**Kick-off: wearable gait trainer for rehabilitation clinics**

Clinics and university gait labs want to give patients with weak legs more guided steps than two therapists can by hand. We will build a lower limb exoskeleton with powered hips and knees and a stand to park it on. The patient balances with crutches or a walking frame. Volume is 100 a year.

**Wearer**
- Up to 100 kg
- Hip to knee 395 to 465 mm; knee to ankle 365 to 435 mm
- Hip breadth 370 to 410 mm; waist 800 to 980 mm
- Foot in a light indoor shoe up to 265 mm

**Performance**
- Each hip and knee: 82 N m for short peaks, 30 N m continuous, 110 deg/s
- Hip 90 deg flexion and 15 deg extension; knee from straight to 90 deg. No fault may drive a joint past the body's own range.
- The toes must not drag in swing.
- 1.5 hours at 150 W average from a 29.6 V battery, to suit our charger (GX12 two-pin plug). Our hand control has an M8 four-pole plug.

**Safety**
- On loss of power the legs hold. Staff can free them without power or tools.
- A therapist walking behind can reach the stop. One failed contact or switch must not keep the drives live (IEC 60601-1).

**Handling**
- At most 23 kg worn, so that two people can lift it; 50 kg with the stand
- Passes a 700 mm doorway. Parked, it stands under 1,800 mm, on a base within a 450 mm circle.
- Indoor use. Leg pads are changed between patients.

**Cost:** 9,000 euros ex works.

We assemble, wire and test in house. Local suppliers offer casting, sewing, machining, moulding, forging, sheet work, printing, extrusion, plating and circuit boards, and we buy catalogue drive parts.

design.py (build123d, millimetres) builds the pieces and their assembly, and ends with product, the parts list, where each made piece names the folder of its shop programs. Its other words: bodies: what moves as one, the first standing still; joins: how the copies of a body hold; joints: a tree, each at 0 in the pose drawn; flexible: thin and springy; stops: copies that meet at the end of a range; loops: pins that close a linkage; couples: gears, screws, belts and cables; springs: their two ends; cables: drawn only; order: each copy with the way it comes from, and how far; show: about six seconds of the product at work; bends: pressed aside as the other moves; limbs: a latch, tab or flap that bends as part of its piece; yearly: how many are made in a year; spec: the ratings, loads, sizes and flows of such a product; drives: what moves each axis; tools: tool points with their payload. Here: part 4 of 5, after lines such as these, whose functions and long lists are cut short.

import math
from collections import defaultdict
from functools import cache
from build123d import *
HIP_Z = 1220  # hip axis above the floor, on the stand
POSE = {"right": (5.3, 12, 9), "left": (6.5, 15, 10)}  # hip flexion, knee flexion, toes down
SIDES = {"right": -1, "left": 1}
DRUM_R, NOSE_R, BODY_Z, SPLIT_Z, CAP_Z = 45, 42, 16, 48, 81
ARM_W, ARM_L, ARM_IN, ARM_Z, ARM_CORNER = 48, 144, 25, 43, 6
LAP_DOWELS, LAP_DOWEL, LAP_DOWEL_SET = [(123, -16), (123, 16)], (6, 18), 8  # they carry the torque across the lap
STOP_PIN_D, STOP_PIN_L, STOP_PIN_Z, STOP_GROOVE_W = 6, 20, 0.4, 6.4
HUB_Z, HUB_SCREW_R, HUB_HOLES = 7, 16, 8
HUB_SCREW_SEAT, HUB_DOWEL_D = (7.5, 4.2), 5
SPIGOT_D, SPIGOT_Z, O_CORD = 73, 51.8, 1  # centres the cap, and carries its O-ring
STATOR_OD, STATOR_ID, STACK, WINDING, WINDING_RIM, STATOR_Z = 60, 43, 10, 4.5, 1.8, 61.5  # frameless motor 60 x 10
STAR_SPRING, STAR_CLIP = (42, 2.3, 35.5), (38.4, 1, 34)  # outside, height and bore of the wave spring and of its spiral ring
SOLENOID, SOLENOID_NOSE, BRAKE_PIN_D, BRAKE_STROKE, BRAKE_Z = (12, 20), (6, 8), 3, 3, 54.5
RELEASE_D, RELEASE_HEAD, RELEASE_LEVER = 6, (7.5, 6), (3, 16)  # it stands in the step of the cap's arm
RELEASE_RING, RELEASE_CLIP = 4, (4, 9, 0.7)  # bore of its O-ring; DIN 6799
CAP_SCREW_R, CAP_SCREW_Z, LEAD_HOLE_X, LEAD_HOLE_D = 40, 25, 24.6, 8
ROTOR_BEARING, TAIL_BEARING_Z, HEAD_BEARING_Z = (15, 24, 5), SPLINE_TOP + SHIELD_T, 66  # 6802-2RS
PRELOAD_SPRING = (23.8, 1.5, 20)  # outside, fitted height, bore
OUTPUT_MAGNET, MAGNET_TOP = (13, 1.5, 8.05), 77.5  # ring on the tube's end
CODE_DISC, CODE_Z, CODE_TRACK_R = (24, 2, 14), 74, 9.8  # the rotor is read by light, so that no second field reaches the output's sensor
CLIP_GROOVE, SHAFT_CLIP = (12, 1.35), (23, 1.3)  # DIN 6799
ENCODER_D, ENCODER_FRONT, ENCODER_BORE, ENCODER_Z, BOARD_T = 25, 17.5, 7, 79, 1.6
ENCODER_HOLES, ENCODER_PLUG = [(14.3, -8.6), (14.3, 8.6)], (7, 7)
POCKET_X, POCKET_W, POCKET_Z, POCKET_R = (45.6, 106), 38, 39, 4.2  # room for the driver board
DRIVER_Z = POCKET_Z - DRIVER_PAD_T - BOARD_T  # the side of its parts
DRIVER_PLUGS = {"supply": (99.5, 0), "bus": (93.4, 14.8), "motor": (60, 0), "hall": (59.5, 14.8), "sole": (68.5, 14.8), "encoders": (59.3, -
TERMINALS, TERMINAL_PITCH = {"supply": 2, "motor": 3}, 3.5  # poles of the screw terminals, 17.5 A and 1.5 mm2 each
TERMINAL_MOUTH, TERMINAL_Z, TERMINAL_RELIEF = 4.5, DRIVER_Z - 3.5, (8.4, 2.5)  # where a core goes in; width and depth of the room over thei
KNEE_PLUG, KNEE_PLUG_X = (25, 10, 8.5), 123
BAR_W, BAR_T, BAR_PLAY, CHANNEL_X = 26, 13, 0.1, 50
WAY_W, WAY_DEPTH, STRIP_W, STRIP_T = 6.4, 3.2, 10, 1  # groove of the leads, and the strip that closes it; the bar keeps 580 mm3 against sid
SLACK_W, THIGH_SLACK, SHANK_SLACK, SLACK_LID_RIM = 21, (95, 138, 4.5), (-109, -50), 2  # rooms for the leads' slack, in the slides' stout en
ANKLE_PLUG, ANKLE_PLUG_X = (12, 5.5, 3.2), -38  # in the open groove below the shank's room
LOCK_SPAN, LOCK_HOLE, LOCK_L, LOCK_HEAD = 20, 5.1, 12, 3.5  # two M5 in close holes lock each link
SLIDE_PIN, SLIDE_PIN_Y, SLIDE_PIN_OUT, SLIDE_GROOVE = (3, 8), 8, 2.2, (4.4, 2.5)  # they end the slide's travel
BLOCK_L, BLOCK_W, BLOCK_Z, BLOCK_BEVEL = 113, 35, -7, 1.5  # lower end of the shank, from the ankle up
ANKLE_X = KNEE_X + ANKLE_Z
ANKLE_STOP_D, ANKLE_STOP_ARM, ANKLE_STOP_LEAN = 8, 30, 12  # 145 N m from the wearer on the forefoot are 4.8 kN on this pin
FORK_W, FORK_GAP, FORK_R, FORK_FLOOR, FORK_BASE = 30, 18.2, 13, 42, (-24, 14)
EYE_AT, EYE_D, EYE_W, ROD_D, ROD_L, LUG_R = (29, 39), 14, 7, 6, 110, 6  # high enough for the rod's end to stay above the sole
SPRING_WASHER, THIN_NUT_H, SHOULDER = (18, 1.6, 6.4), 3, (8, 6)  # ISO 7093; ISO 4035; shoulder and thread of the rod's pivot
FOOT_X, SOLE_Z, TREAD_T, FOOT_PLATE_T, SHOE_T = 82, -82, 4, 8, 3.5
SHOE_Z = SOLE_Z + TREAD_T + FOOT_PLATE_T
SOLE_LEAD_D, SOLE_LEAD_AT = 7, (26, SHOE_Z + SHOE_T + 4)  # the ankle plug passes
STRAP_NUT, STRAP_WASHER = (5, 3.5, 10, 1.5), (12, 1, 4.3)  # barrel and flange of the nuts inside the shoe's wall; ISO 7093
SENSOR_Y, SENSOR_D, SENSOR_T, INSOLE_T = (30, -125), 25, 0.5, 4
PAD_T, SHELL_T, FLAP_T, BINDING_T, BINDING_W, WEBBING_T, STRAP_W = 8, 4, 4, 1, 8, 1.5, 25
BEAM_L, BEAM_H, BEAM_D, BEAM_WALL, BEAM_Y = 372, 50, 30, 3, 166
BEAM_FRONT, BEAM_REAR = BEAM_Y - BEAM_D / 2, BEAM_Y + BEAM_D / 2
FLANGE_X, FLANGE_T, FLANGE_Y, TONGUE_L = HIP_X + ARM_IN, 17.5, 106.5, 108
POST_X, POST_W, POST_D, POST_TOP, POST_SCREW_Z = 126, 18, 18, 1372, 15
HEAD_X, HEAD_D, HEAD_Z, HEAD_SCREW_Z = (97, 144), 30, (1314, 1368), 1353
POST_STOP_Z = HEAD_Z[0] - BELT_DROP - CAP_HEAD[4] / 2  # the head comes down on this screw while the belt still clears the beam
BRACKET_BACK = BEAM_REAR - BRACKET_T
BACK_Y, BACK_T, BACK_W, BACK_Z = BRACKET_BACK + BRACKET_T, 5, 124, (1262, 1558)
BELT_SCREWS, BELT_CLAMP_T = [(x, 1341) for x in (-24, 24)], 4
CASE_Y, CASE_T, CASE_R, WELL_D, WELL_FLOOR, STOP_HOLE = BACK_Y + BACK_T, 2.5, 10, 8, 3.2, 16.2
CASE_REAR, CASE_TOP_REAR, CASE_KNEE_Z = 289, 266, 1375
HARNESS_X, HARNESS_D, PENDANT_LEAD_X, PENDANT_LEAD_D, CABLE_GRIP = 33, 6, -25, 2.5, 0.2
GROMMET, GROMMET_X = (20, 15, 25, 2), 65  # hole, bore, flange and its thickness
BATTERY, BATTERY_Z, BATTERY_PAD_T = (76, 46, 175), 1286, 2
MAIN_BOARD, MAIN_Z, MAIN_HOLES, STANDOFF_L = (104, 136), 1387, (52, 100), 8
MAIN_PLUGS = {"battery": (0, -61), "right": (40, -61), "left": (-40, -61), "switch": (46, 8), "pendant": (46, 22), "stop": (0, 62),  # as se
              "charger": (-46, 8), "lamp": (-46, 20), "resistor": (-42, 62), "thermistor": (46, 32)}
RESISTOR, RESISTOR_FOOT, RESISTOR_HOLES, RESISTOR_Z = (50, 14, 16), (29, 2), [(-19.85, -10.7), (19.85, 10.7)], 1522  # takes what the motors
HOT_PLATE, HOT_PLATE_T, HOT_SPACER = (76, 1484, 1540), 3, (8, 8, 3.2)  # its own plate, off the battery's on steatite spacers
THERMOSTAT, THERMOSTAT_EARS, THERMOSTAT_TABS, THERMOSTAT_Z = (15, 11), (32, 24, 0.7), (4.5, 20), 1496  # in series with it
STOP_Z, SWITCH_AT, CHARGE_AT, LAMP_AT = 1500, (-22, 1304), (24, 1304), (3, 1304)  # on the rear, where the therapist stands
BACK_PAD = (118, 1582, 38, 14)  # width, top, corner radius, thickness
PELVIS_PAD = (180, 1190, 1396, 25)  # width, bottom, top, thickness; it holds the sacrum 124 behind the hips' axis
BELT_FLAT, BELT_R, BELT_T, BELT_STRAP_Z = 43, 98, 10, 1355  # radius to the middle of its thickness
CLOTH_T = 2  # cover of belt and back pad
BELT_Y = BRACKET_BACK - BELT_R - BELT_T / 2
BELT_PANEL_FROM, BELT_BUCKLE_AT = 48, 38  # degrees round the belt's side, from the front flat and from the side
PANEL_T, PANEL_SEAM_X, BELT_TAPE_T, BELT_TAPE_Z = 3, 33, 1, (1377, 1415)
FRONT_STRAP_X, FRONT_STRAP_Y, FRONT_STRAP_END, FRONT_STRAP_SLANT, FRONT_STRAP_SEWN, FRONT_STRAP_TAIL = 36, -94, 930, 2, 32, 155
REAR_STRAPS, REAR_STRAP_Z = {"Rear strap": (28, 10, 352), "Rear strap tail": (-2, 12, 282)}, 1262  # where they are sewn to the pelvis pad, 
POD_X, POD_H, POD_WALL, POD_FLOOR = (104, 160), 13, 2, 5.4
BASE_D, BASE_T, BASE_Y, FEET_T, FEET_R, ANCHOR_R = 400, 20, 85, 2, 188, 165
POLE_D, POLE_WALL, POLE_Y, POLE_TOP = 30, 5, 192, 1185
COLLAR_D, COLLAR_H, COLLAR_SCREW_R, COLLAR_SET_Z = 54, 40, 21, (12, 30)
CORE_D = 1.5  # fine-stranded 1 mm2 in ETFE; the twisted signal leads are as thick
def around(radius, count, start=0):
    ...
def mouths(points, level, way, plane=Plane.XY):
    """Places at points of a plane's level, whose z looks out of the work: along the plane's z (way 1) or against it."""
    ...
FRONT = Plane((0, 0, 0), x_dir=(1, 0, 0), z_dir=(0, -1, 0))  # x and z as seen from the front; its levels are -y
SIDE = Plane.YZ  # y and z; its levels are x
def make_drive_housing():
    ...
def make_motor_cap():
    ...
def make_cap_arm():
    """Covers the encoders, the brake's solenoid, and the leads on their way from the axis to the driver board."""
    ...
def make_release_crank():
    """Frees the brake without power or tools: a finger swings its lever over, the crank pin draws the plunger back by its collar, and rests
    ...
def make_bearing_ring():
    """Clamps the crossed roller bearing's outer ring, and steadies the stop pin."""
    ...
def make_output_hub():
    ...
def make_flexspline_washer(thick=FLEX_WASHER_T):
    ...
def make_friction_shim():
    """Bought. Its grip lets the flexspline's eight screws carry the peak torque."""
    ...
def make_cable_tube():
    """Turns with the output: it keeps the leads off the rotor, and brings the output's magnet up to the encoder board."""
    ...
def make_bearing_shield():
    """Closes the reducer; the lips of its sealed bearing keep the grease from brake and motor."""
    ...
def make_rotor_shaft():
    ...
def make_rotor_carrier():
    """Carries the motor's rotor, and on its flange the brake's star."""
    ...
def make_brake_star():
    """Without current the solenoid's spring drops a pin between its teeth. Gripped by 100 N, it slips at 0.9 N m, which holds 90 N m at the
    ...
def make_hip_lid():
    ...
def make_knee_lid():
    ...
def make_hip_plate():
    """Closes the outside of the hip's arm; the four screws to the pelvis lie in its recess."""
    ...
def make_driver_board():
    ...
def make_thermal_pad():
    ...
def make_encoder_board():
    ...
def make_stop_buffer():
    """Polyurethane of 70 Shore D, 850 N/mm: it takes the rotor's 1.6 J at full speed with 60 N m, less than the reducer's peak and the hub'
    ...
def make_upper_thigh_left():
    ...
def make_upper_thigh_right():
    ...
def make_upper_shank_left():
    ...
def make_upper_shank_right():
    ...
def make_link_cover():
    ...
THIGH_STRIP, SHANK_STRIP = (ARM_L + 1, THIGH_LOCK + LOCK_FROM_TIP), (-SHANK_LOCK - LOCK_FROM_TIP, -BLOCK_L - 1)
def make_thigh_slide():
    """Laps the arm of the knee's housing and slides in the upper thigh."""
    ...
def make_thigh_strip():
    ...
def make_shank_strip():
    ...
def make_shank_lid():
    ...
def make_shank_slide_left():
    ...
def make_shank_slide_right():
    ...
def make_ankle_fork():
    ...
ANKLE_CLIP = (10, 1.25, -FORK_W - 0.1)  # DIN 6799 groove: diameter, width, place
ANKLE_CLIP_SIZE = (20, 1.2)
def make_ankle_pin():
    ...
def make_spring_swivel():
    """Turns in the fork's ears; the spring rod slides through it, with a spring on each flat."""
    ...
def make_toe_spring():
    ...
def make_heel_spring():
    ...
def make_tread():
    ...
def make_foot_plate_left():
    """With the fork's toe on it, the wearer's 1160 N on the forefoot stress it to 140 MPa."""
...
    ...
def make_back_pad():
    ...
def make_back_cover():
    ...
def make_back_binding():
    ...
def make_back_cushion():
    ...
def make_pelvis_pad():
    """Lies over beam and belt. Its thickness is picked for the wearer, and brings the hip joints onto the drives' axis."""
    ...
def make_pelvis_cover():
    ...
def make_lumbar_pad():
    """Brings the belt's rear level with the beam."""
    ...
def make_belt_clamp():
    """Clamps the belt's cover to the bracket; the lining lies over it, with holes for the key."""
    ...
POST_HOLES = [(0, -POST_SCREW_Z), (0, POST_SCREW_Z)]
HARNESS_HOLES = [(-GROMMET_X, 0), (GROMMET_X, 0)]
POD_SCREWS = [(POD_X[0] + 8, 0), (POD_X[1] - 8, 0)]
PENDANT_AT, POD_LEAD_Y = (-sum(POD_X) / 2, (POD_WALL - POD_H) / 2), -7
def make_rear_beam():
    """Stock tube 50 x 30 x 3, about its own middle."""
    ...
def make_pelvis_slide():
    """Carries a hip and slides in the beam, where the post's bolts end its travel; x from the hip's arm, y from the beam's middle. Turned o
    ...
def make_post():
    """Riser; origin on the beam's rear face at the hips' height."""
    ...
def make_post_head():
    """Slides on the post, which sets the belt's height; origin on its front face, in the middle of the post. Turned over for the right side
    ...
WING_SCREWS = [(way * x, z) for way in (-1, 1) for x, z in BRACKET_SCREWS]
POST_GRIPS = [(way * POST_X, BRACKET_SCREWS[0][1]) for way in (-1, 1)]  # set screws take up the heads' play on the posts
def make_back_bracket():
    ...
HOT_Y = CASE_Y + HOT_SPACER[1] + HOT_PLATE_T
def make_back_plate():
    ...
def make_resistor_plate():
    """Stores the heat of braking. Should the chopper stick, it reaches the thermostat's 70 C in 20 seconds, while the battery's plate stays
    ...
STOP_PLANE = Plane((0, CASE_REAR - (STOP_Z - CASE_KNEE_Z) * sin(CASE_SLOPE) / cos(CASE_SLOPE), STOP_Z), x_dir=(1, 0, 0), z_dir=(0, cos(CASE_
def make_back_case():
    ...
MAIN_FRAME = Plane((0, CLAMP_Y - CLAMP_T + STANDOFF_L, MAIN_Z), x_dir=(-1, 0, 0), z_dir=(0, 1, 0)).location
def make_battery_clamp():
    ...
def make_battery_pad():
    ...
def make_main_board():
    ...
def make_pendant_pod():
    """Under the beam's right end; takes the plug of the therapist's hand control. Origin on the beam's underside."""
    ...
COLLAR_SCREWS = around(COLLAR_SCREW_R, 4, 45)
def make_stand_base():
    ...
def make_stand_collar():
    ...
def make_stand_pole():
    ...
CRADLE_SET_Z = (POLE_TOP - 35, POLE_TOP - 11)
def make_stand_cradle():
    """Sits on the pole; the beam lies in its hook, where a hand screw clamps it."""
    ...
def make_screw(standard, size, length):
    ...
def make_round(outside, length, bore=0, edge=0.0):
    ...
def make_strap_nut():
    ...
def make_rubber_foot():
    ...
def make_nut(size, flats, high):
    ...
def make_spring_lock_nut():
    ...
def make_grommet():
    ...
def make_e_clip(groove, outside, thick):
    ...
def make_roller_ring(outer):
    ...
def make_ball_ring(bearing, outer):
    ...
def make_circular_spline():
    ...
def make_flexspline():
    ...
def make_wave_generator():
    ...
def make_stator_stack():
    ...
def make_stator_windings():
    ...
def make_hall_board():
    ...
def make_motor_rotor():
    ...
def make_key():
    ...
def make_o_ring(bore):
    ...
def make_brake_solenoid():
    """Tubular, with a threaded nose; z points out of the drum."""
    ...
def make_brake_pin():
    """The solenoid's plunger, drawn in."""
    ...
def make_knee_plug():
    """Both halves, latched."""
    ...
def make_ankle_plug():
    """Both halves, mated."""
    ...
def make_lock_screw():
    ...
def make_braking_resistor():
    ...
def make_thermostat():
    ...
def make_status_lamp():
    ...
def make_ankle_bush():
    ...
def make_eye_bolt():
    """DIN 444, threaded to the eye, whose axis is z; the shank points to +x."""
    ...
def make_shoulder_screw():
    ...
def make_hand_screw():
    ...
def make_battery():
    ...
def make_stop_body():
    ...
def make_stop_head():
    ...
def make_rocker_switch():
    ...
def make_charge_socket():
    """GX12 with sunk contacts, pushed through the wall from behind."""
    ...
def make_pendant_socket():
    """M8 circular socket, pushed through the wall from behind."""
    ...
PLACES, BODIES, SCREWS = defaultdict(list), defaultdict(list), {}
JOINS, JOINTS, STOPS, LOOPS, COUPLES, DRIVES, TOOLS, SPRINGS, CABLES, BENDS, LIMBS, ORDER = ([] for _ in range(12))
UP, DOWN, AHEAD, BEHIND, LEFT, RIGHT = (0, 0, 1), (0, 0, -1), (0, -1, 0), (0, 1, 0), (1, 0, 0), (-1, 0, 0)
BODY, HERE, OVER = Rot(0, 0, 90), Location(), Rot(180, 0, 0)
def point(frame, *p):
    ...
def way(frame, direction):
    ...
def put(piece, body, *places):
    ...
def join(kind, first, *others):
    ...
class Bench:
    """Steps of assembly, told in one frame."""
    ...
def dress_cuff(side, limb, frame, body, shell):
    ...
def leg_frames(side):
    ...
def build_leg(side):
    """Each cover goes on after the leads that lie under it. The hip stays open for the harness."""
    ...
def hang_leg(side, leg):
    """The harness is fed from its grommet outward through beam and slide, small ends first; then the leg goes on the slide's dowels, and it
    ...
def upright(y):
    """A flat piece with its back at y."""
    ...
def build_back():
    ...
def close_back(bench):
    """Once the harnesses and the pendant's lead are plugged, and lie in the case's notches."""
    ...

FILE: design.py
def dress_back(floor):
    pad = floor.fit("Back pad", AHEAD, 30, upright(BACK_Y))
    cover = floor.fit("Back cover", AHEAD, 20, upright(BACK_Y - BACK_PAD[3] + CLOTH_T))
    join("glue", pad, ["Back plate-1"], cover)
    join("sew", cover, floor.fit("Back binding", AHEAD, 20, upright(BACK_Y - BACK_PAD[3])))
    join("glue", cover, floor.fit("Back cushion", AHEAD, 20, upright(BACK_Y - BACK_PAD[3])))
    belt = floor.fit("Belt cover", in_place="wound")
    floor.fit("Belt clamp", AHEAD, 20, upright(BRACKET_BACK - CLOTH_T))
    floor.screw("ISO10642", 4, 10, mouths(BELT_SCREWS, CLOTH_T + BELT_CLAMP_T - BRACKET_BACK, 1, FRONT))
    lining = floor.fit("Waist belt", in_place="wound")
    join("glue", lining, belt, floor.fit("Belt tongue", in_place="wound"))  # the tongue by its root
    lumbar = floor.fit("Lumbar pad", AHEAD, 20, upright(BRACKET_BACK - BELT_T))
    sacral = floor.fit("Pelvis pad", AHEAD, 20, upright(BEAM_FRONT))
    join("glue", lumbar, lining, sacral)  # by tape that peels off
    facing = floor.fit("Pelvis cover", AHEAD, 20, upright(BEAM_FRONT - PELVIS_PAD[3]))
    join("glue", sacral, facing)
    level = Pos(0, 0, sum(BELT_TAPE_Z) / 2)
    loops = floor.fit("Belt loop tape", at=[level, level * Rot(0, 180, 0)], in_place="wound")
    hooks = floor.fit("Belt hook tape", in_place="wound")
    panel = floor.fit("Belt panel", in_place="wound")
    binding = floor.fit("Belt binding", in_place="wound")
    at = Pos(-BELT_FLAT, BELT_Y, BELT_STRAP_Z) * Rot(0, 0, 180 + BELT_BUCKLE_AT)
    seat = at * OVER * Plane((BELT_STRAP_R - WEBBING_T / 2, 0, 0), x_dir=(0, 1, 0), z_dir=(1, 0, 0)).location
    socket_half, plug = put("Belt buckle socket", "pelvis", BODY * seat), put("Belt buckle plug", "pelvis", BODY * seat)
    floor.step(socket_half + plug, way(seat, UP), 12)
    join("sew", floor.fit("Panel tab", at=at, in_place="threaded"), panel, socket_half)
    join("sew", belt, floor.fit("Belt tab", at=at * OVER, in_place="threaded"), loops)
    join("sew", panel, binding, hooks)
    join("sew", hooks, loops[:1])  # the panel's left end is stitched through; its right end opens
    hang = FRONT_STRAP_FRAME * SIDE.location
    strap = floor.fit("Front strap", at=hang, in_place="threaded")
    slider = floor.fit("Strap slider", DOWN, 25, FRONT_STRAP_FRAME * Pos(0, FRONT_STRAP_Y, 10 - FRONT_STRAP_DROP))
    join("sew", strap, belt, slider)  # the slider is only threaded on, and holds by friction
    root = front_strap().course.at(FRONT_STRAP_SEWN + 4)  # below the belt it hangs free, and the thigh's cuff lifts it
    LIMBS.append({"name": "front strap", "of": strap[0], "box": [[FRONT_STRAP_Y - 8, -FRONT_STRAP_DROP - 5, -24], [root.X + 5, root.Y, 24]],
                  "at": point(BODY * hang, *root), "axis": way(BODY * hang, DOWN), "range": [0, 100], "with": slider})
    for name, (x, slant, _) in REAR_STRAPS.items():
        tail = floor.fit(name, at=upright(BEAM_FRONT - PELVIS_PAD[3] - CLOTH_T) * Pos(x, REAR_STRAP_Z) * Rot(0, 0, slant), in_place="threaded")
        join("sew", tail, facing)
        BENDS.append(tail + ["Thigh flap-2"])


def build_all():
    floor, beam = Bench(BODY, "pelvis"), Pos(0, BEAM_Y, HIP_Z)
    stand, base_top = Bench(BODY, "pelvis", "stand base"), FEET_T + BASE_T
    base = stand.fit("Stand base", at=Pos(0, BASE_Y, FEET_T))
    collar = Pos(0, POLE_Y, base_top)
    stand.fit("Stand collar", UP, 20, collar)
    stand.screw("ISO10642", 6, 30, [collar * p for p in mouths(COLLAR_SCREWS, -BASE_T, -1)])
    join("glue", base, stand.fit("Rubber foot", DOWN, 10, [Pos(x, BASE_Y + y, FEET_T) for x, y in around(FEET_R, 8)]))
    floor.take(stand, None, 0)
    floor.fit("Stand pole", UP, 60, collar)
    floor.screw("ISO4026", 8, 10, [collar * p for p in mouths([(0, z) for z in COLLAR_SET_Z], -POLE_D / 2 - 10, -1, SIDE)])
    floor.fit("Stand cradle", UP, 70)
    floor.screw("ISO4026", 8, 8, mouths([(0, z) for z in CRADLE_SET_Z], -POLE_Y - POLE_D / 2 - 8, -1, FRONT))
    tube = floor.fit("Rear beam", UP, 60, beam)
    join("snap", floor.fit("Grommet", BEHIND, 12, [beam * p for p in mouths(HARNESS_HOLES, -BEAM_D / 2, -1, FRONT)]), tube)
    floor.fit("Hand screw", BEHIND, 30, mouths([(0, HIP_Z)], -BEAM_REAR - 20, -1, FRONT))
    under = beam * Pos(0, 0, -BEAM_H / 2)
    pod = Bench(BODY * under, "pelvis", "pendant pod")
    pod.fit("Pendant pod")
    pod.fit("Pendant socket", at=mouths([PENDANT_AT], POD_WALL - BEAM_D / 2, -1, FRONT), path=[way(BODY, (0, -9, 0)), [0, 0, 20]])
    pod.fit("Pendant socket nut", BEHIND, 15, mouths([PENDANT_AT], -BEAM_D / 2, -1, FRONT))
    floor.take(pod, DOWN, 20)
    floor.screw("ISO4762", 2.5, 8, [under * p for p in mouths([(-x, y) for x, y in POD_SCREWS], -POD_FLOOR, -1)])
    cuffs = {}
    for side, s in SIDES.items():  # hip width and belt height are set by moving screws to other holes, and are no joints here
        leg, cuffs[side] = build_leg(side)
        hang_leg(side, leg)
        post = Pos(s * POST_X, BEAM_REAR, HIP_Z)
        floor.fit("Post", BEHIND, 20, post)
        floor.screw("ISO7380", 6, 45, [post * p for p in mouths(POST_HOLES, BEAM_D, 1, FRONT)])
        floor.screw("ISO4762", 4, 8, mouths([(BEAM_REAR + POST_D / 2, POST_STOP_Z)], s * (POST_X + POST_W / 2), s, SIDE))
        floor.fit("Post head", UP, 70, Pos(s * POST_X, BEAM_REAR, sum(HEAD_Z) / 2) * Rot(0, 90 - 90 * s, 0))
        floor.screw("ISO7380", 6, 25, mouths([(BEAM_REAR + POST_D / 2, HEAD_SCREW_Z)], s * HEAD_X[1], s, SIDE))
    floor.take(build_back(), UP, 130)
    floor.screw("ISO7380", 5, 12, mouths(WING_SCREWS, -BRACKET_BACK, 1, FRONT))
    floor.screw("ISO4026", 5, 6, mouths(POST_GRIPS, 6 - BEAM_REAR, 1, FRONT))
    close_back(floor)
    for side in SIDES:
        for limb, cuff in cuffs[side].items():
            dress_cuff(side, limb, *cuff)
    dress_back(floor)


def copies(name, piece):
    return [place * piece for place in PLACES[name]]


def screws(name):
    return copies(name, make_screw(*SCREWS[name]))


# ================================================================ Cables
# Rails: battery 29.6 V, 50 A -> 40 A main fuse -> two cut-off switches in series, of 60 V MOSFETs -> a 10 A fuse for each drive -> its own pair of 1 mm2 cores in the leg's harness (13 A for the second of a peak).
#   Main fuse -> 2 A fuse -> power switch -> 12 V 0.5 A -> 3.3 V 0.2 A (controller, IMU, CAN, radio to the therapist's tablet, hand control, lamp, buzzer, the battery's thermistor).
#   Each of the stop button's two contacts opens one cut-off switch, and one of two switches in series in the brakes' rail (29.6 V, 0.5 A), so that either contact drops the four pins, which hold the wearer up. The second also cuts the precharge.
#   A lever on each drive frees its brake for rescue. At every start the controller tries each cut-off switch and each switch of the brakes' rail alone, and each brake, and gives the precharge up if the legs' rails don't rise.
#   Above 36 V a chopper puts what the motors feed back through a 5 A fuse and the thermostat into the braking resistor, 190 W for seconds. The controller cuts the drives if it sticks.
#   On each driver board: 29.6 V -> bridge, 5.5 A rated and 13 A peak in the phases; 29.6 V -> 3.3 V 0.6 A (controller, CAN, Hall sensors, encoders, sole sensors); a switch for the brake's solenoid.
# Hip driver: the harness's first pair, and its signal leads (CAN and the brakes' rail). Knee driver: the second pair and the signal leads, from the knee plug in the hip's arm.
#   They cross the hip on its axis, where 75 mm of them twist by 60 degrees each way. A stiff sleeve slides them along the groove of the thigh's slide, into a loop in its lap.
#   Supply and phase cores end in ferrules in screw terminals. Ferrules and signal plugs pass the tubes, so no contact is ever taken out of its plug.
# Each motor: three phase leads and a Hall lead to its driver. Both encoders: one lead under the cap's arm. Brake: the solenoid's two leads.
# Sole sensors: a short lead over the ankle to the ankle plug; from there a sleeved lead, with a loop in the shank's block, through the slide and the knee's axis to the knee's driver.
# Charge socket: through a 5 A fuse and a diode on the main board, which senses the charger and then keeps the cut-off switches open.
def run(body, frame, *points):
    """Points of a cable on one body: a place and a direction in the frame."""
    return [[body, point(frame, *p), way(frame, Vector(*to).normalized())] for p, to in points]


def cable(d, finish, *runs):
    CABLES.append({"d": d, "finish": finish, "through": sum(runs, [])})


def backward(points):
    return [(p, tuple(-v for v in to)) for p, to in points[::-1]]


BEND, LOWER_LAYER, UPPER_LAYER, LOW_Z, GROOVE_Z = 3 * CORE_D, CAP_Z + 0.8, CAP_Z + 2.4, ARM_IN + 2.5, WAY_DEPTH - 1
LANE_X, LANE_Y = (46.8, 48.5, 50.2), (7.3, 9)  # beside the solenoid, and through the driver board's notch


def plug_point(name, pin_x=0):
    x, y = DRIVER_PLUGS[name]
    return x + pin_x, -y, DRIVER_Z


def lane(y, z, to_x, to_y):
    """From the way under the cap's arm down to the side of the driver's parts."""
    return [((to_x - BEND - 2, y, z), LEFT), ((to_x, y, z - BEND - 2), DOWN), ((to_x, to_y, BRAKE_Z + 4), DOWN), ((to_x, to_y, LOW_Z + BEND + 1), DOWN)]


def into(name, start, pin_x=0):
    """From a lane's end in a bow into a socket of the driver board."""
    (x, y, _), (x0, y0, _) = plug_point(name, pin_x), start[-1][0]
    return [*start, (((x + x0) / 2, (y + y0) / 2, LOW_Z - 1), (x - x0, y - y0, 0)), ((x, y, LOW_Z + BEND), UP), ((x, y, DRIVER_Z), UP)]


def terminal(name, pole, way):
    """A core, going along +x (way 1) or against it, into a pole of a screw terminal."""
    x, y = DRIVER_PLUGS[name][0], (pole - (TERMINALS[name] - 1) / 2) * TERMINAL_PITCH
    return [((x - way * out, y, TERMINAL_Z), (way, 0, 0)) for out in (TERMINAL_MOUTH + 0.5, 0)]


def wire_drive(fixed, housing):
    x, top = LEAD_HOLE_X - 2, STATOR_Z + STACK + WINDING
    out_of_cap = lambda y: [((x, y, top), UP), ((x, y, LOWER_LAYER - BEND), UP), ((x + BEND, y, LOWER_LAYER), LEFT)]
    for k, colour in enumerate(("red", "yellow", "blue")):
        y, down = 1.6 * k - 0.9, ((LANE_X[k], (k - 1) * TERMINAL_PITCH, TERMINAL_Z + BEND), DOWN)
        cable(CORE_D, colour + " plastic", run(fixed, housing, *out_of_cap(y), *lane(y, LOWER_LAYER, LANE_X[k], LANE_Y[0])[:-1], down, *terminal("motor", k, 1)))
    cable(1.2, "grey plastic", run(fixed, housing, *out_of_cap(-2.3), *into("hall", lane(-2.3, LOWER_LAYER, LANE_X[1], -LANE_Y[1]))))
    (plug_x, plug_y), z = ENCODER_PLUG, CAP_Z + 1
    round_axis = [((plug_x - 2, -plug_y, z), RIGHT), ((0, -plug_y, z), RIGHT), ((-6, -1, z), BEHIND), ((0, 4.8, z), LEFT), ((20, 4.8, z), LEFT)]
    cable(1.2, "grey plastic", run(fixed, housing, *round_axis, *into("encoders", lane(4.8, z, LANE_X[1], LANE_Y[1]))))
    for k, colour in enumerate(("red", "black")):
        x, y = LANE_X[2] + 1.1 * k, LANE_Y[1]
        coil = [((DRUM_R + 12 + 3 * k, SOLENOID[0] / 2, BRAKE_Z), BEHIND), ((x + 3, 10, BRAKE_Z - 4), (-1, 0, -1)), ((x, y, ARM_Z + 1), DOWN), ((x, y, LOW_Z + BEND + 1), DOWN)]
        cable(1, colour + " plastic", run(fixed, housing, *into("brake", coil, 0.5 - k)))


def across_joint(fixed, housing, upper, link, k=0):
    """One of three leads (k -1, 0, 1) from over the driver board: by the cap, down the tube, and along the link's groove."""
    x, y = LANE_X[1 + k], 1.6 * k
    over = [((x + BEND + 1, -LANE_Y[0], LOW_Z), RIGHT), *backward(lane(y, UPPER_LAYER, x, -LANE_Y[0])), ((BEND - 1, y, UPPER_LAYER), RIGHT), ((-1, y, UPPER_LAYER - BEND), DOWN), ((0, y, CODE_Z - 6), DOWN)]
    under = [((0, y, HUB_Z + 8), DOWN), ((0, y, 1.5 + BEND), DOWN), ((BEND, y, 1.5), LEFT), ((CHANNEL_X, y, 1.5), LEFT)]
    return run(fixed, housing, *over) + run(upper, link, *under)


def notch(x, d):
    return [((x, CASE_Y + (d - CABLE_GRIP) / 2, z), DOWN) for z in (BACK_Z[0] + CASE_T, BACK_Z[0] - 2)]


def wire_leg(side):
    s, f = SIDES[side], leg_frames(side)
    thigh, lower_thigh, shank, lower_shank, foot = (f"{side} {name}" for name in ("thigh", "lower thigh", "shank", "lower shank", "foot"))
    wire_drive("pelvis", f["hip"])
    wire_drive(lower_thigh, f["knee"])
    (x, y), supply_x = MAIN_PLUGS[side], DRIVER_PLUGS["supply"][0] + TERMINAL_MOUTH
    knee_x, split_x = KNEE_PLUG_X - KNEE_PLUG[0] / 2, KNEE_PLUG_X + 8  # the harness's sheath ends at the knee plug, and the hip's cores go on
    slack = [((s * HARNESS_X, CASE_Y + 5, HIP_Z), DOWN), ((s * 38, CASE_Y + 28, HIP_Z - 40), (s * 0.3, 1, 0)), ((s * 52, CASE_Y + 50, HIP_Z - 20), (s * 0.3, 0, 1)), ((s * 59, CASE_Y + 28, HIP_Z), AHEAD)]  # for the widest hips
    cable(HARNESS_D, "black rubber", run("pelvis", BODY * MAIN_FRAME, ((x, y, BOARD_T), UP), ((x, y, 14), UP), ((0.8 * x, y - 18, 28), AHEAD)),
          run("pelvis", BODY, ((s * 10, CASE_Y + 62, BATTERY_Z + 4), DOWN), ((s * 14, CASE_Y + 44, BACK_Z[0] + 13), AHEAD), ((s * 28, CASE_Y + 17, BACK_Z[0] + 17), (s * 0.4, -1, 0)),
              *notch(s * HARNESS_X, HARNESS_D), *slack, ((s * (GROMMET_X - 1), BEAM_REAR - 1, HIP_Z), (s * 0.3, -1, 0)),
              ((s * (GROMMET_X + 20), BEAM_Y - 2, HIP_Z), (s, 0, 0)), ((s * (FLANGE_X - 24), BEAM_Y + 4, HIP_Z), (s, 0, 0))),
          run("pelvis", f["hip"], ((BEAM_Y - 15, 0, ARM_IN - 7), RIGHT), ((split_x, 0, DRIVER_Z - 3), (-0.6, 0, 1))))
    for k, colour in zip((-1, 0, 1), ("grey", "black", "red")):
        y, bus, z, r = 1.6 * k, plug_point("bus"), ARM_Z + GROOVE_Z, BEND + 1.6 * (1 - k)
        end = terminal("supply", k, -1) if colour != "grey" else [((supply_x, -10, LOW_Z), (-1, -0.5, 0)), ((*bus[:2], LOW_Z + BEND + 1), UP), (bus, UP)]
        loop = [((THIGH_STRIP[1] + 5, -y, z), RIGHT), ((THIGH_SLACK[1] - 1, -y, z), RIGHT), ((KNEE_PLUG_X - 3, r, z), RIGHT), ((THIGH_SLACK[0], r, z), RIGHT), ((THIGH_SLACK[0] - r, 0, z), AHEAD),
                ((THIGH_SLACK[0], -r, z), LEFT), ((KNEE_PLUG_X, -r, z), LEFT), ((KNEE_PLUG_X + 6, -r, POCKET_Z), DOWN), ((KNEE_PLUG_X, -r, TERMINAL_Z), RIGHT)]
        cable(CORE_D, colour + " plastic", run("pelvis", f["hip"], ((split_x, y, DRIVER_Z - 5), (-1, 0, -0.3)), ((knee_x + 4, 2 * y - 2, DRIVER_Z - 6), RIGHT), *end))
        cable(CORE_D, colour + " plastic", run("pelvis", f["hip"], ((knee_x, y - 2.5, DRIVER_Z), (-1, 0, -1)), ((supply_x - 6, y - 7, LOW_Z + 1), (-1, 0, -0.3))), across_joint("pelvis", f["hip"], thigh, f["thigh"], k),
              run(lower_thigh, f["knee"], *loop, *end))
    middle, floor, heel_y = s * (FOOT_X - ANKLE_X), SHOE_Z + SHOE_T, SENSOR_Y[0]
    sole, beside = plug_point("sole"), -s * (FORK_W / 2 + 3)
    (top, bottom), plug_z, half = (x - way * 2.5 * BEND for x, way in zip(SHANK_SLACK, (-1, 1))), WAY_DEPTH - ANKLE_PLUG[2] / 2, ANKLE_PLUG[0] / 2
    loop = [((SHANK_STRIP[0] - 5, 0, GROOVE_Z), LEFT), ((bottom, 0, GROOVE_Z), LEFT), ((bottom + BEND, BEND, GROOVE_Z), BEHIND), ((bottom, 2 * BEND, GROOVE_Z), RIGHT), ((top, 2 * BEND, -1), RIGHT),
            ((top - BEND, BEND, -1), AHEAD), ((top, 0, -1), LEFT), ((bottom, 0, -1), LEFT), ((ANKLE_PLUG_X - half, 0, plug_z), LEFT)]
    cable(CORE_D, "black rubber", run(lower_thigh, f["knee"], (sole, DOWN), ((*sole[:2], LOW_Z + BEND + 1), DOWN)), across_joint(lower_thigh, f["knee"], shank, f["shank"]), run(lower_shank, f["slide"], *loop))
    cable(CORE_D, "black rubber", run(lower_shank, f["slide"], ((ANKLE_PLUG_X + half, 0, plug_z), LEFT), ((-25, 0, BLOCK_Z + 1), DOWN), ((-20, 0, BLOCK_Z - 7), (1, 0, -0.5))),
          run(foot, f["foot"], ((beside, 16, 10), (0, 1, -1)), ((beside, 26, -30), DOWN), ((beside, 26, SOLE_LEAD_AT[1] + 4), DOWN), ((beside - s * 5, *SOLE_LEAD_AT), (-s, 0, 0)), ((middle + s * 10, heel_y, floor + SENSOR_T), (-s, 0, -0.2))))
    cable(0.3, "white plastic", run(foot, f["foot"], ((middle, heel_y - 12, floor + 0.3), AHEAD), ((middle, SENSOR_Y[1] + 12, floor + 0.3), AHEAD)))


def wire_back():
    plug = lambda name, dx=0, dy=0: run("pelvis", BODY * MAIN_FRAME, *[((MAIN_PLUGS[name][0] + dx, MAIN_PLUGS[name][1] + dy, z), UP) for z in (BOARD_T, 12)])
    rear = CASE_Y + BATTERY[1]
    pin = lambda way: (way * (RESISTOR[0] / 2 + 8), HOT_Y + RESISTOR[2] / 2 + 1, RESISTOR_Z)
    tab = lambda way: (way * THERMOSTAT_TABS[0], HOT_Y + THERMOSTAT_TABS[1], THERMOSTAT_Z)
    cable(CORE_D, "white plastic", run("pelvis", BODY, (tab(-1), BEHIND), ((-18, HOT_Y + 28, THERMOSTAT_Z + 12), (-1, 0, 1)), (pin(-1), AHEAD)))
    to_wall = lambda x, at, dx, inside: run("pelvis", BODY, ((x, rear + 32, 1355), DOWN), ((at[0] + dx, CASE_REAR - inside - 8, at[1] + 10), DOWN), ((at[0] + dx, CASE_REAR - inside, at[1]), BEHIND))
    for k, colour in ((-1, "red"), (1, "black")):
        dx, side, top = -3.6 * k, 1.2 * k, BATTERY_Z + BATTERY[2]
        cable(4, colour + " plastic", plug("battery", dx), run("pelvis", BODY, ((-dx, rear + 36, BATTERY_Z + 27), DOWN), ((-dx, rear + 22, BATTERY_Z + 14), AHEAD), ((-dx, rear, BATTERY_Z + 14), AHEAD)))
        cable(1.4, "red plastic", plug("switch", 0, side), to_wall(-44 - side, SWITCH_AT, -3 * k, 17))
        cable(CORE_D, colour + " plastic", plug("charger", 0, 2 * k), to_wall(44 - side, CHARGE_AT, -2.4 * k, CASE_T + 10))
        cable(1, colour + " plastic", plug("lamp", 0, side), to_wall(36 - side, LAMP_AT, -side, CASE_T + 5))
        end = pin(1) if k > 0 else tab(1)
        cable(CORE_D, "white plastic", plug("resistor", -side), run("pelvis", BODY, ((38 + 4 * k, rear + 22, top + 4), (0, -0.5, 1)), ((end[0], end[1] + 16, end[2] - 4), AHEAD), (end, AHEAD)))
        cable(1, "grey plastic", plug("thermistor", 0, side), run("pelvis", BODY, ((-44 + side, rear + 26, top - 16), UP), ((-14 + side, rear + 14, top + 8), (0.5, -1, 0)), ((-12 + side, rear - 8, top), DOWN)))
        for contact in (1, 3):
            cable(1.4, "yellow plastic", plug("stop", contact * side), run("pelvis", BODY, ((-contact * side, rear + 22, top + 2), (0, -0.5, 1)), ((-contact * side, rear - 4, STOP_Z - 14), UP)),
                  run("pelvis", BODY * STOP_PLANE.location, ((-contact * side, 0, -34), UP)))
    under, (x, z) = HIP_Z - BEAM_H / 2, PENDANT_AT
    slack = [((PENDANT_LEAD_X - 1, CASE_Y + 30, HIP_Z), DOWN), ((PENDANT_LEAD_X - 1, CASE_Y + 4, under - 3), AHEAD)]  # for the highest belt
    cable(PENDANT_LEAD_D, "black rubber", plug("pendant"), run("pelvis", BODY, ((-48, rear + 30, 1380), DOWN), ((-32, rear + 22, BATTERY_Z + 18), (0.8, 0, -1)), ((-18, rear + 12, BATTERY_Z - 2), DOWN),
          ((-24, CASE_Y + 38, BACK_Z[0] + 7), AHEAD), ((PENDANT_LEAD_X, CASE_Y + 10, BACK_Z[0] + 10), AHEAD), *notch(PENDANT_LEAD_X, PENDANT_LEAD_D),
          *slack, ((-36, BEAM_REAR - 8, under - 3), (-1, -0.7, 0)), ((-64, BEAM_Y + POD_LEAD_Y, under - 2), RIGHT),
          ((-POD_X[0] - 14, BEAM_Y + POD_LEAD_Y, under - 2), RIGHT), ((x, BEAM_Y + BEAM_D / 2 - POD_WALL - 8, under + z), BEHIND)))


build_all()
wire_back()
for leg in SIDES:
    wire_leg(leg)


if __name__ == "__main__":
    assembly = Compound(children=[
        *copies("Stand base", make_stand_base()),  # Stand base
        *copies("Stand collar", make_stand_collar()),  # Stand collar
        *copies("Rubber foot", make_rubber_foot()),  # Rubber foot
        *copies("Stand pole", make_stand_pole()),  # Stand pole
        *copies("Stand cradle", make_stand_cradle()),  # Stand cradle
        *copies("Rear beam", make_rear_beam()),  # Rear beam
        *copies("Grommet", make_grommet()),  # Grommet
        *copies("Hand screw", make_hand_screw()),  # Hand screw
        *copies("Pendant pod", make_pendant_pod()),  # Pendant pod

        *copies("Pendant socket", make_pendant_socket()),  # Pendant socket
        *copies("Pendant socket nut", make_nut(8, 10, 2)),  # Pendant socket nut
        *copies("Output hub", make_output_hub()),  # Output hub
        *copies("Output bearing inner ring", make_roller_ring(False)),  # Output bearing inner ring
        *copies("Output bearing outer ring", make_roller_ring(True)),  # Output bearing outer ring
        *copies("Tail bearing outer ring", make_ball_ring(ROTOR_BEARING, True)),  # Tail bearing outer ring
        *copies("Tail bearing inner ring", make_ball_ring(ROTOR_BEARING, False)),  # Tail bearing inner ring
        *copies("Hub dowel", make_round(HUB_DOWEL_D, 10, edge=0.4)),  # Hub dowel
        *copies("Friction shim", make_friction_shim()),  # Friction shim
        *copies("Flexspline", make_flexspline()),  # Flexspline
        *copies("Flexspline washer", make_flexspline_washer()),  # Flexspline washer
        *copies("Cable tube", make_cable_tube()),  # Cable tube
        *copies("Bearing shield", make_bearing_shield()),  # Bearing shield
        *copies("Rotor shaft", make_rotor_shaft()),  # Rotor shaft
        *copies("Rotor carrier", make_rotor_carrier()),  # Rotor carrier
        *copies("Brake star", make_brake_star()),  # Brake star
        *copies("Star spring", make_round(*STAR_SPRING)),  # Star spring
        *copies("Star ring", make_round(*STAR_CLIP)),  # Star ring
        *copies("Motor rotor", make_motor_rotor()),  # Motor rotor
        *copies("Code disc", make_round(*CODE_DISC, edge=0.2)),  # Code disc
        *copies("Output magnet", make_round(*OUTPUT_MAGNET, edge=0.2)),  # Output magnet
        *copies("Key", make_key()),  # Key
        *copies("Wave generator", make_wave_generator()),  # Wave generator
        *copies("Shaft clip", make_e_clip(CLIP_GROOVE[0], *SHAFT_CLIP)),  # Shaft clip
        *copies("Motor cap", make_motor_cap()),  # Motor cap
        *copies("Motor stator", make_stator_stack()),  # Motor stator
        *copies("Motor windings", make_stator_windings()),  # Motor windings
        *copies("Motor Hall board", make_hall_board()),  # Motor Hall board
        *copies("Brake solenoid", make_brake_solenoid()),  # Brake solenoid
        *copies("Brake pin", make_brake_pin()),  # Brake pin
        *copies("Head bearing outer ring", make_ball_ring(ROTOR_BEARING, True)),  # Head bearing outer ring
        *copies("Head bearing inner ring", make_ball_ring(ROTOR_BEARING, False)),  # Head bearing inner ring
        *copies("Drive housing", make_drive_housing()),  # Drive housing
        *copies("Stop pin", make_round(STOP_PIN_D, STOP_PIN_L, edge=0.4)),  # Stop pin
        *copies("Stop buffer", make_stop_buffer()),  # Stop buffer
        *copies("Bearing ring", make_bearing_ring()),  # Bearing ring
        *copies("Circular spline", make_circular_spline()),  # Circular spline
        *copies("Cap seal", make_o_ring(SPIGOT_D)),  # Cap seal
        *copies("Preload spring", make_round(*PRELOAD_SPRING)),  # Preload spring
        *copies("Encoder board", make_encoder_board()),  # Encoder board
        *copies("Thermal pad", make_thermal_pad()),  # Thermal pad
        *copies("Driver board", make_driver_board()),  # Driver board
        *copies("Cap arm", make_cap_arm()),  # Cap arm
        *copies("Release crank", make_release_crank()),  # Release crank
        *copies("Release lever", make_round(*RELEASE_LEVER, edge=0.3)),  # Release lever
        *copies("Release ring", make_o_ring(RELEASE_RING)),  # Release ring
        *copies("Release clip", make_e_clip(*RELEASE_CLIP)),  # Release clip
        *copies("Hip lid", make_hip_lid()),  # Hip lid
        *copies("Upper thigh right", make_upper_thigh_right()),  # Upper thigh right
        *copies("Hip plate", make_hip_plate()),  # Hip plate
        *copies("Knee plug", make_knee_plug()),  # Knee plug
        *copies("Pelvis slide", make_pelvis_slide()),  # Pelvis slide
        *copies("Lap dowel", make_round(*LAP_DOWEL, edge=0.6)),  # Lap dowel
        *copies("Knee lid", make_knee_lid()),  # Knee lid
        *copies("Upper shank right", make_upper_shank_right()),  # Upper shank right
        *copies("Thigh slide", make_thigh_slide()),  # Thigh slide
        *copies("Slide pin", make_round(*SLIDE_PIN, edge=0.3)),  # Slide pin
        *copies("Thigh strip", make_thigh_strip()),  # Thigh strip
        *copies("Shank strip", make_shank_strip()),  # Shank strip
        *copies("Shank lid", make_shank_lid()),  # Shank lid
        *copies("Ankle plug", make_ankle_plug()),  # Ankle plug
        *copies("Lock screw", make_lock_screw()),  # Lock screw
        *copies("Shank slide right", make_shank_slide_right()),  # Shank slide right
        *copies("Ankle bush", make_ankle_bush()),  # Ankle bush
        *copies("Foot plate right", make_foot_plate_right()),  # Foot plate right
        *copies("Foot plate left", make_foot_plate_left()),  # Foot plate left
        *copies("Ankle fork", make_ankle_fork()),  # Ankle fork
        *copies("Shoe", make_shoe()),  # Shoe
        *copies("Tread", make_tread()),  # Tread
        *copies("Sole sensor", make_sole_sensor()),  # Sole sensor
        *copies("Insole", make_insole()),  # Insole
        *copies("Strap nut", make_strap_nut()),  # Strap nut
        *copies("Strap washer", make_round(*STRAP_WASHER)),  # Strap washer
        *copies("Instep buckle", make_ratchet_buckle()),  # Instep buckle
        *copies("Instep strap", make_instep_strap()),  # Instep strap
        *copies("Instep pad", make_instep_pad()),  # Instep pad
        *copies("Ratchet buckle", make_ratchet_buckle()),  # Ratchet buckle
        *copies("Forefoot strap", make_forefoot_strap()),  # Forefoot strap
        *copies("Toe strap", make_toe_strap()),  # Toe strap
        *copies("Spring swivel", make_spring_swivel()),  # Spring swivel
        *copies("Eye bolt", make_eye_bolt()),  # Eye bolt
        *copies("Spring nut", make_nut(ROD_D, 10, THIN_NUT_H)),  # Spring nut
        *copies("Spring washer", make_round(*SPRING_WASHER)),  # Spring washer
        *copies("Toe spring", make_toe_spring()),  # Toe spring
        *copies("Heel spring", make_heel_spring()),  # Heel spring
        *copies("Spring lock nut", make_spring_lock_nut()),  # Spring lock nut
        *copies("Ankle pin", make_ankle_pin()),  # Ankle pin
        *copies("Ankle clip", make_e_clip(ANKLE_CLIP[0], *ANKLE_CLIP_SIZE)),  # Ankle clip
        *copies("Ankle stop pin", make_round(ANKLE_STOP_D, FORK_W, edge=0.6)),  # Ankle stop pin
        *copies("Shoulder screw", make_shoulder_screw()),  # Shoulder screw
        *copies("Link cover", make_link_cover()),  # Link cover
        *copies("Shank shell", make_shank_shell()),  # Shank shell
        *copies("Thigh shell", make_thigh_shell()),  # Thigh shell
        *copies("Shank trim", make_shank_trim()),  # Shank trim
        *copies("Thigh trim", make_thigh_trim()),  # Thigh trim
        *copies("Cuff spacer", make_cuff_spacer()),  # Cuff spacer
        *copies("Post", make_post()),  # Post
        *copies("Post head", make_post_head()),  # Post head
        *copies("Upper thigh left", make_upper_thigh_left()),  # Upper thigh left
        *copies("Upper shank left", make_upper_shank_left()),  # Upper shank left
        *copies("Shank slide left", make_shank_slide_left()),  # Shank slide left
        *copies("Back plate", make_back_plate()),  # Back plate
        *copies("Back bracket", make_back_bracket()),  # Back bracket
        *copies("Braking resistor", make_braking_resistor()),  # Braking resistor
        *copies("Resistor plate", make_resistor_plate()),  # Resistor plate
        *copies("Steatite spacer", make_round(*HOT_SPACER)),  # Steatite spacer
        *copies("Thermostat", make_thermostat()),  # Thermostat
        *copies("Battery", make_battery()),  # Battery
        *copies("Battery pad", make_battery_pad()),  # Battery pad
        *copies("Battery clamp", make_battery_clamp()),  # Battery clamp
        *copies("Board standoff", make_round(4.2, STANDOFF_L, 3)),  # Board standoff
        *copies("Main board", make_main_board()),  # Main board
        *copies("Back case", make_back_case()),  # Back case
        *copies("Stop button body", make_stop_body()),  # Stop button body
        *copies("Stop button head", make_stop_head()),  # Stop button head
        *copies("Stop button nut", make_round(20, 4, 16)),  # Stop button nut
        *copies("Power switch", make_rocker_switch()),  # Power switch
        *copies("Charge socket", make_charge_socket()),  # Charge socket
        *copies("Charge socket nut", make_nut(12, 14, 2)),  # Charge socket nut
        *copies("Status lamp", make_status_lamp()),  # Status lamp
        *copies("Thigh pad", make_thigh_pad()),  # Thigh pad
        *copies("Thigh loop tape", make_cuff_loop_tape("Thigh")),  # Thigh loop tape
        *copies("Thigh hook tape", make_cuff_hook_tape("Thigh")),  # Thigh hook tape
        *copies("Thigh flap", make_thigh_flap()),  # Thigh flap
        *copies("Thigh binding", make_thigh_binding()),  # Thigh binding
        *copies("Cuff buckle socket", make_buckle_socket(STRAP_W)),  # Cuff buckle socket
        *copies("Cuff buckle plug", make_buckle_plug(STRAP_W)),  # Cuff buckle plug
        *copies("Thigh strap", make_thigh_strap()),  # Thigh strap
        *copies("Shank pad", make_shank_pad()),  # Shank pad
        *copies("Shank loop tape", make_cuff_loop_tape("Shank")),  # Shank loop tape
        *copies("Shank hook tape", make_cuff_hook_tape("Shank")),  # Shank hook tape
        *copies("Shank flap", make_shank_flap()),  # Shank flap
        *copies("Shank binding", make_shank_binding()),  # Shank binding
        *copies("Shank strap", make_shank_strap()),  # Shank strap
        *copies("Shank strap left", make_shank_strap_left()),  # Shank strap left
        *copies("Back pad", make_back_pad()),  # Back pad
        *copies("Back cover", make_back_cover()),  # Back cover
        *copies("Back binding", make_back_binding()),  # Back binding
        *copies("Back cushion", make_back_cushion()),  # Back cushion
        *copies("Belt cover", make_belt_cover()),  # Belt cover
        *copies("Belt clamp", make_belt_clamp()),  # Belt clamp
        *copies("Waist belt", make_waist_belt()),  # Waist belt
        *copies("Belt tongue", make_belt_tongue()),  # Belt tongue
        *copies("Lumbar pad", make_lumbar_pad()),  # Lumbar pad
        *copies("Pelvis pad", make_pelvis_pad()),  # Pelvis pad
        *copies("Pelvis cover", make_pelvis_cover()),  # Pelvis cover
        *copies("Belt loop tape", make_belt_loop_tape()),  # Belt loop tape
        *copies("Belt hook tape", make_belt_hook_tape()),  # Belt hook tape
        *copies("Belt panel", make_belt_panel()),  # Belt panel
        *copies("Belt binding", make_belt_binding()),  # Belt binding
        *copies("Belt buckle socket", make_buckle_socket(38)),  # Belt buckle socket
        *copies("Belt buckle plug", make_buckle_plug(38)),  # Belt buckle plug
        *copies("Panel tab", make_panel_tab()),  # Panel tab
        *copies("Belt tab", make_belt_tab()),  # Belt tab
        *copies("Front strap", make_front_strap()),  # Front strap
        *copies("Strap slider", make_strap_slider()),  # Strap slider
        *copies("Rear strap", make_rear_strap()),  # Rear strap
        *copies("Rear strap tail", make_rear_strap_tail()),  # Rear strap tail
        *screws("Countersunk screw M3x10"),  # Countersunk screw M3x10
        *screws("Countersunk screw M4x8"),  # Countersunk screw M4x8
        *screws("Countersunk screw M4x10"),  # Countersunk screw M4x10
        *screws("Countersunk screw M4x20"),  # Countersunk screw M4x20
        *screws("Countersunk screw M5x10"),  # Countersunk screw M5x10
        *screws("Countersunk screw M6x20"),  # Countersunk screw M6x20
        *screws("Countersunk screw M6x30"),  # Countersunk screw M6x30
        *screws("Set screw M5x6"),  # Set screw M5x6
        *screws("Set screw M8x8"),  # Set screw M8x8
        *screws("Set screw M8x10"),  # Set screw M8x10
        *screws("Cap screw M2x5"),  # Cap screw M2x5
        *screws("Cap screw M2.5x8"),  # Cap screw M2.5x8
        *screws("Cap screw M3x12"),  # Cap screw M3x12
        *screws("Cap screw M3x16"),  # Cap screw M3x16
        *screws("Cap screw M3x30"),  # Cap screw M3x30
        *screws("Cap screw M4x8"),  # Cap screw M4x8
        *screws("Cap screw M4x10"),  # Cap screw M4x10
        *screws("Cap screw M5x35"),  # Cap screw M5x35
        *screws("Button screw M2.5x6"),  # Button screw M2.5x6
        *screws("Button screw M3x6"),  # Button screw M3x6
        *screws("Button screw M4x6"),  # Button screw M4x6
        *screws("Button screw M4x8"),  # Button screw M4x8
        *screws("Button screw M5x12"),  # Button screw M5x12
        *screws("Button screw M5x30"),  # Button screw M5x30
        *screws("Button screw M6x20"),  # Button screw M6x20
        *screws("Button screw M6x25"),  # Button screw M6x25
        *screws("Button screw M6x45"),  # Button screw M6x45
    ])


BLACK, GREY, CLOTH, NYLON = "#1b1e2b anodised", "#6b7080 anodised", "#2c3244 fabric", "#22263a plastic"
STRONG, PLAIN, SHEET, STAINLESS = "aluminium 7075-T6", "aluminium 6061-T6", "aluminium 5052-H32", "stainless steel 303"
MADE = {
    (PLAIN, BLACK): ["Hip plate", "Rear beam", "Post", "Post head", "Back plate", "Belt clamp", "Stand cradle", "Cuff spacer"],
    (STRONG, BLACK): ["Drive housing", "Bearing ring", "Upper thigh left", "Upper thigh right", "Upper shank left", "Upper shank right", "Thigh slide", "Shank slide left", "Shank slide right", "Pelvis slide", "Ankle fork", "Foot plate left", "Foot plate right"],
    (PLAIN, GREY): ["Motor cap", "Cap arm"],
    (PLAIN, "aluminium"): ["Bearing shield", "Resistor plate"],
    (SHEET, BLACK): ["Hip lid", "Knee lid", "Link cover", "Battery clamp", "Thigh strip", "Shank strip", "Shank lid", "Thigh shell", "Shank shell"],
    ("structural steel S355", "#1b1e2b paint"): ["Back bracket"],
    (STAINLESS, "stainless steel"): ["Output hub", "Rotor shaft", "Rotor carrier", "Release crank", "Ankle pin", "Stand collar"],
    ("stainless steel 304", "stainless steel"): ["Flexspline washer", "Cable tube"],
    ("structural steel S355", "nickel"): ["Stand pole"],
    ("brass C360", "brass"): ["Spring swivel"],
    ("phosphor bronze", "bronze"): ["Brake star"],
    ("spring steel", "blackened steel"): ["Toe spring", "Heel spring"],
    ("mild steel S235", "nickel"): ["Stand base"],
    ("PC-ABS V0", NYLON): ["Back case"],
    ("PA6", NYLON): ["Shoe"],
    ("PA12", NYLON): ["Pendant pod"],
    ("foam", CLOTH): ["Waist belt", "Back pad", "Back cushion", "Pelvis pad", "Lumbar pad", "Thigh pad", "Shank pad", "Instep pad", "Insole"],
    ("fabric", CLOTH): ["Belt cover", "Belt panel", "Belt tongue", "Back cover", "Pelvis cover", "Thigh flap", "Shank flap",
                        "Belt binding", "Back binding", "Thigh binding", "Shank binding", "Thigh trim", "Shank trim",
                        "Thigh strap", "Shank strap", "Shank strap left", "Panel tab", "Belt tab", "Front strap", "Rear strap", "Rear strap tail"],
    ("rubber", "black rubber"): ["Tread", "Toe strap"],
    ("TPU", "black plastic"): ["Stop buffer"],
    ("silicone", "grey plastic"): ["Thermal pad"],
    ("rubber EPDM", "black rubber"): ["Battery pad"],
    ("FR4", "green"): ["Driver board", "Encoder board", "Main board"],
}


def bought(name, material, finish, grams, *threads):
    listed = [{"male": male, "d": d, "pitch": pitch, "from": start, "to": end} for male, d, pitch, start, end in threads]
    return {"bought": name, "material": material, "finish": finish, "grams": grams, **({"threads": listed} if listed else {})}


def stride(right, left, seconds):
    """Takes both legs to a phase of the gait."""
    move = {}
    for side, phase in zip(SIDES, (right, left)):
        hip, knee, toes_down = (a - b for a, b in zip(phase, POSE[side]))
        move |= {f"{side} hip": hip, f"{side} knee": knee, f"{side} ankle": -toes_down}
    move["front strap"] = max(0, round(0.78 * move["left hip"]))
    return {"move": move, "seconds": seconds}


STANCE, TRAIL, SWING, STRIKE, SEATED = (4, 8, -4), (-8, 12, 11), (30, 58, -5), (26, 4, -2), (80, 84, 0)
REDUCER = "strain wave reducer kit, size 20 cup type, ratio 100, rated 40 N m, peak 82 N m"
MOTOR = "frameless brushless motor kit, stator 60 x 10, 48 V 5.5 A, 4000 rpm, 0.5 N m, with Hall sensors"  # 2200 rpm on the battery
ROLLER = "crossed roller bearing 40 x 65 x 10, split outer ring, sealed, 10.6 kN"
STOP_BUTTON = "emergency stop switch for a 16 mm hole, mushroom head 30, two NC contacts 3 A"
BRAKE = "tubular pull solenoid 12 x 20 with M6 nose, 30 V 2.5 W, stroke 3, hardened pin sprung out, with a collar on its tail"
CHARGER, PENDANT = "charging socket GX12 for a 12 mm hole, 2 pins, 5 A", "circular connector M8, panel socket, 4 poles, 30 V, 3 A"

product = {
    "name": "Lower limb rehabilitation exoskeleton",
    "yearly": 100,
    "pieces": {
        **{name: {"folder": name.lower().replace(" ", "_"), "material": material, "finish": finish} for (material, finish), names in MADE.items() for name in names},
        **{name: {"bought": f"{standard} M{size}x{length}", "finish": "stainless steel" if (standard, size, length) == ("ISO7380", 6, 25) else "blackened steel"} for name, (standard, size, length) in SCREWS.items()},
        "Circular spline": bought(REDUCER, "cast iron", "grey steel", 130),
        "Flexspline": bought(REDUCER, "alloy steel", "bright steel", 56),
        "Wave generator": bought(REDUCER, "bearing steel", "bright steel", 84),
        "Motor stator": bought(MOTOR, "laminated silicon steel", "steel", 68),
        "Motor windings": bought(MOTOR, "copper, potted", "copper", 70),
        "Motor Hall board": bought(MOTOR, "glass-epoxy board", "green", 2.4),
        "Motor rotor": bought(MOTOR, "steel ring with neodymium magnets", "nickel", 54),
        "Output bearing outer ring": bought(ROLLER, "bearing steel", "ground steel", 93),
        "Output bearing inner ring": bought(ROLLER, "bearing steel", "ground steel", 67),
        "Head bearing outer ring": {"bought": "BEARING 6802"},
        "Head bearing inner ring": {"bought": "BEARING 6802"},
        "Tail bearing outer ring": {"bought": "BEARING 6802"},
        "Tail bearing inner ring": {"bought": "BEARING 6802"},
        "Code disc": bought("reflective encoder code disc 24 x 14 x 2, 512 lines", "aluminium", "aluminium", 1.6),
        "Output magnet": bought("ring magnet 13 x 8 x 1.5, magnetised across its diameter", "neodymium", "nickel", 0.9),
        "Brake solenoid": bought(BRAKE, "steel and copper", "zinc steel", 14, (True, SOLENOID_NOSE[0], 1, [0, 0, 0], [0, 0, -SOLENOID_NOSE[1]])),
        "Brake pin": bought(BRAKE, "hardened steel", "bright steel", 3),
        "Star spring": bought("crest-to-crest wave spring 42 x 35.5, free height 4.3, 100 N at 2.3", "spring steel", "blackened steel", 3.5),
        "Preload spring": bought("wave spring for a 24 mm bearing, free height 3, 40 N at 1.5", "spring steel", "blackened steel", 0.4),
        "Star ring": {**bought("spiral retaining ring for a 35 mm shaft, 1 thick", "spring steel", "blackened steel", 1.9), "flexible": True},
        "Cap seal": {"bought": "ORING 73x1"},
        "Release ring": {"bought": "ORING 4x1"},
        "Release lever": {"bought": "ISO2338 3x16", "finish": "blackened steel"},
        "Release clip": {"bought": "DIN6799 4"},
        "Knee plug": bought("latching wire-to-wire connector pair, 2 contacts of 15 A and 3 of 2 A", "pa6", "black plastic", 3),
        "Ankle plug": bought("wire-to-wire connector pair, 1.25 mm pitch, 3 contacts of 1 A", "pa6", "black plastic", 0.3),
        "Key": bought("parallel key DIN6885 A 3 x 3 x 6, steel C45", "steel C45", "bright steel", 0.38),
        "Shaft clip": {"bought": "DIN6799 12"},
        "Ankle clip": {"bought": "DIN6799 10"},
        "Hub dowel": bought("hardened dowel pin 5 m6 x 10, steel, ISO 8734", "hardened steel, 60 HRC", "ground steel", 1.5),
        "Lap dowel": {"bought": "ISO2338 6x18"},
        "Slide pin": {"bought": "ISO2338 3x8"},
        "Stop pin": bought("hardened dowel pin 6 m6 x 20, steel, ISO 8734", "hardened steel, 60 HRC", "ground steel", 4.4),
        "Ankle stop pin": bought("hardened dowel pin 8 m6 x 30, steel, ISO 8734", "hardened steel, 60 HRC", "ground steel", 11.8),
        "Lock screw": bought("low head cap screw DIN 7984 M5 x 12, 10.9, with a nylon locking patch", "alloy steel", "blackened steel", 2.9, (True, 5, 0.8, [0, 0, 0], [0, 0, -LOCK_L])),
        "Friction shim": bought("diamond-coated friction shim 32 x 16 x 0.2, for a size 20 cup", "steel foil", "grey steel", 0.8),
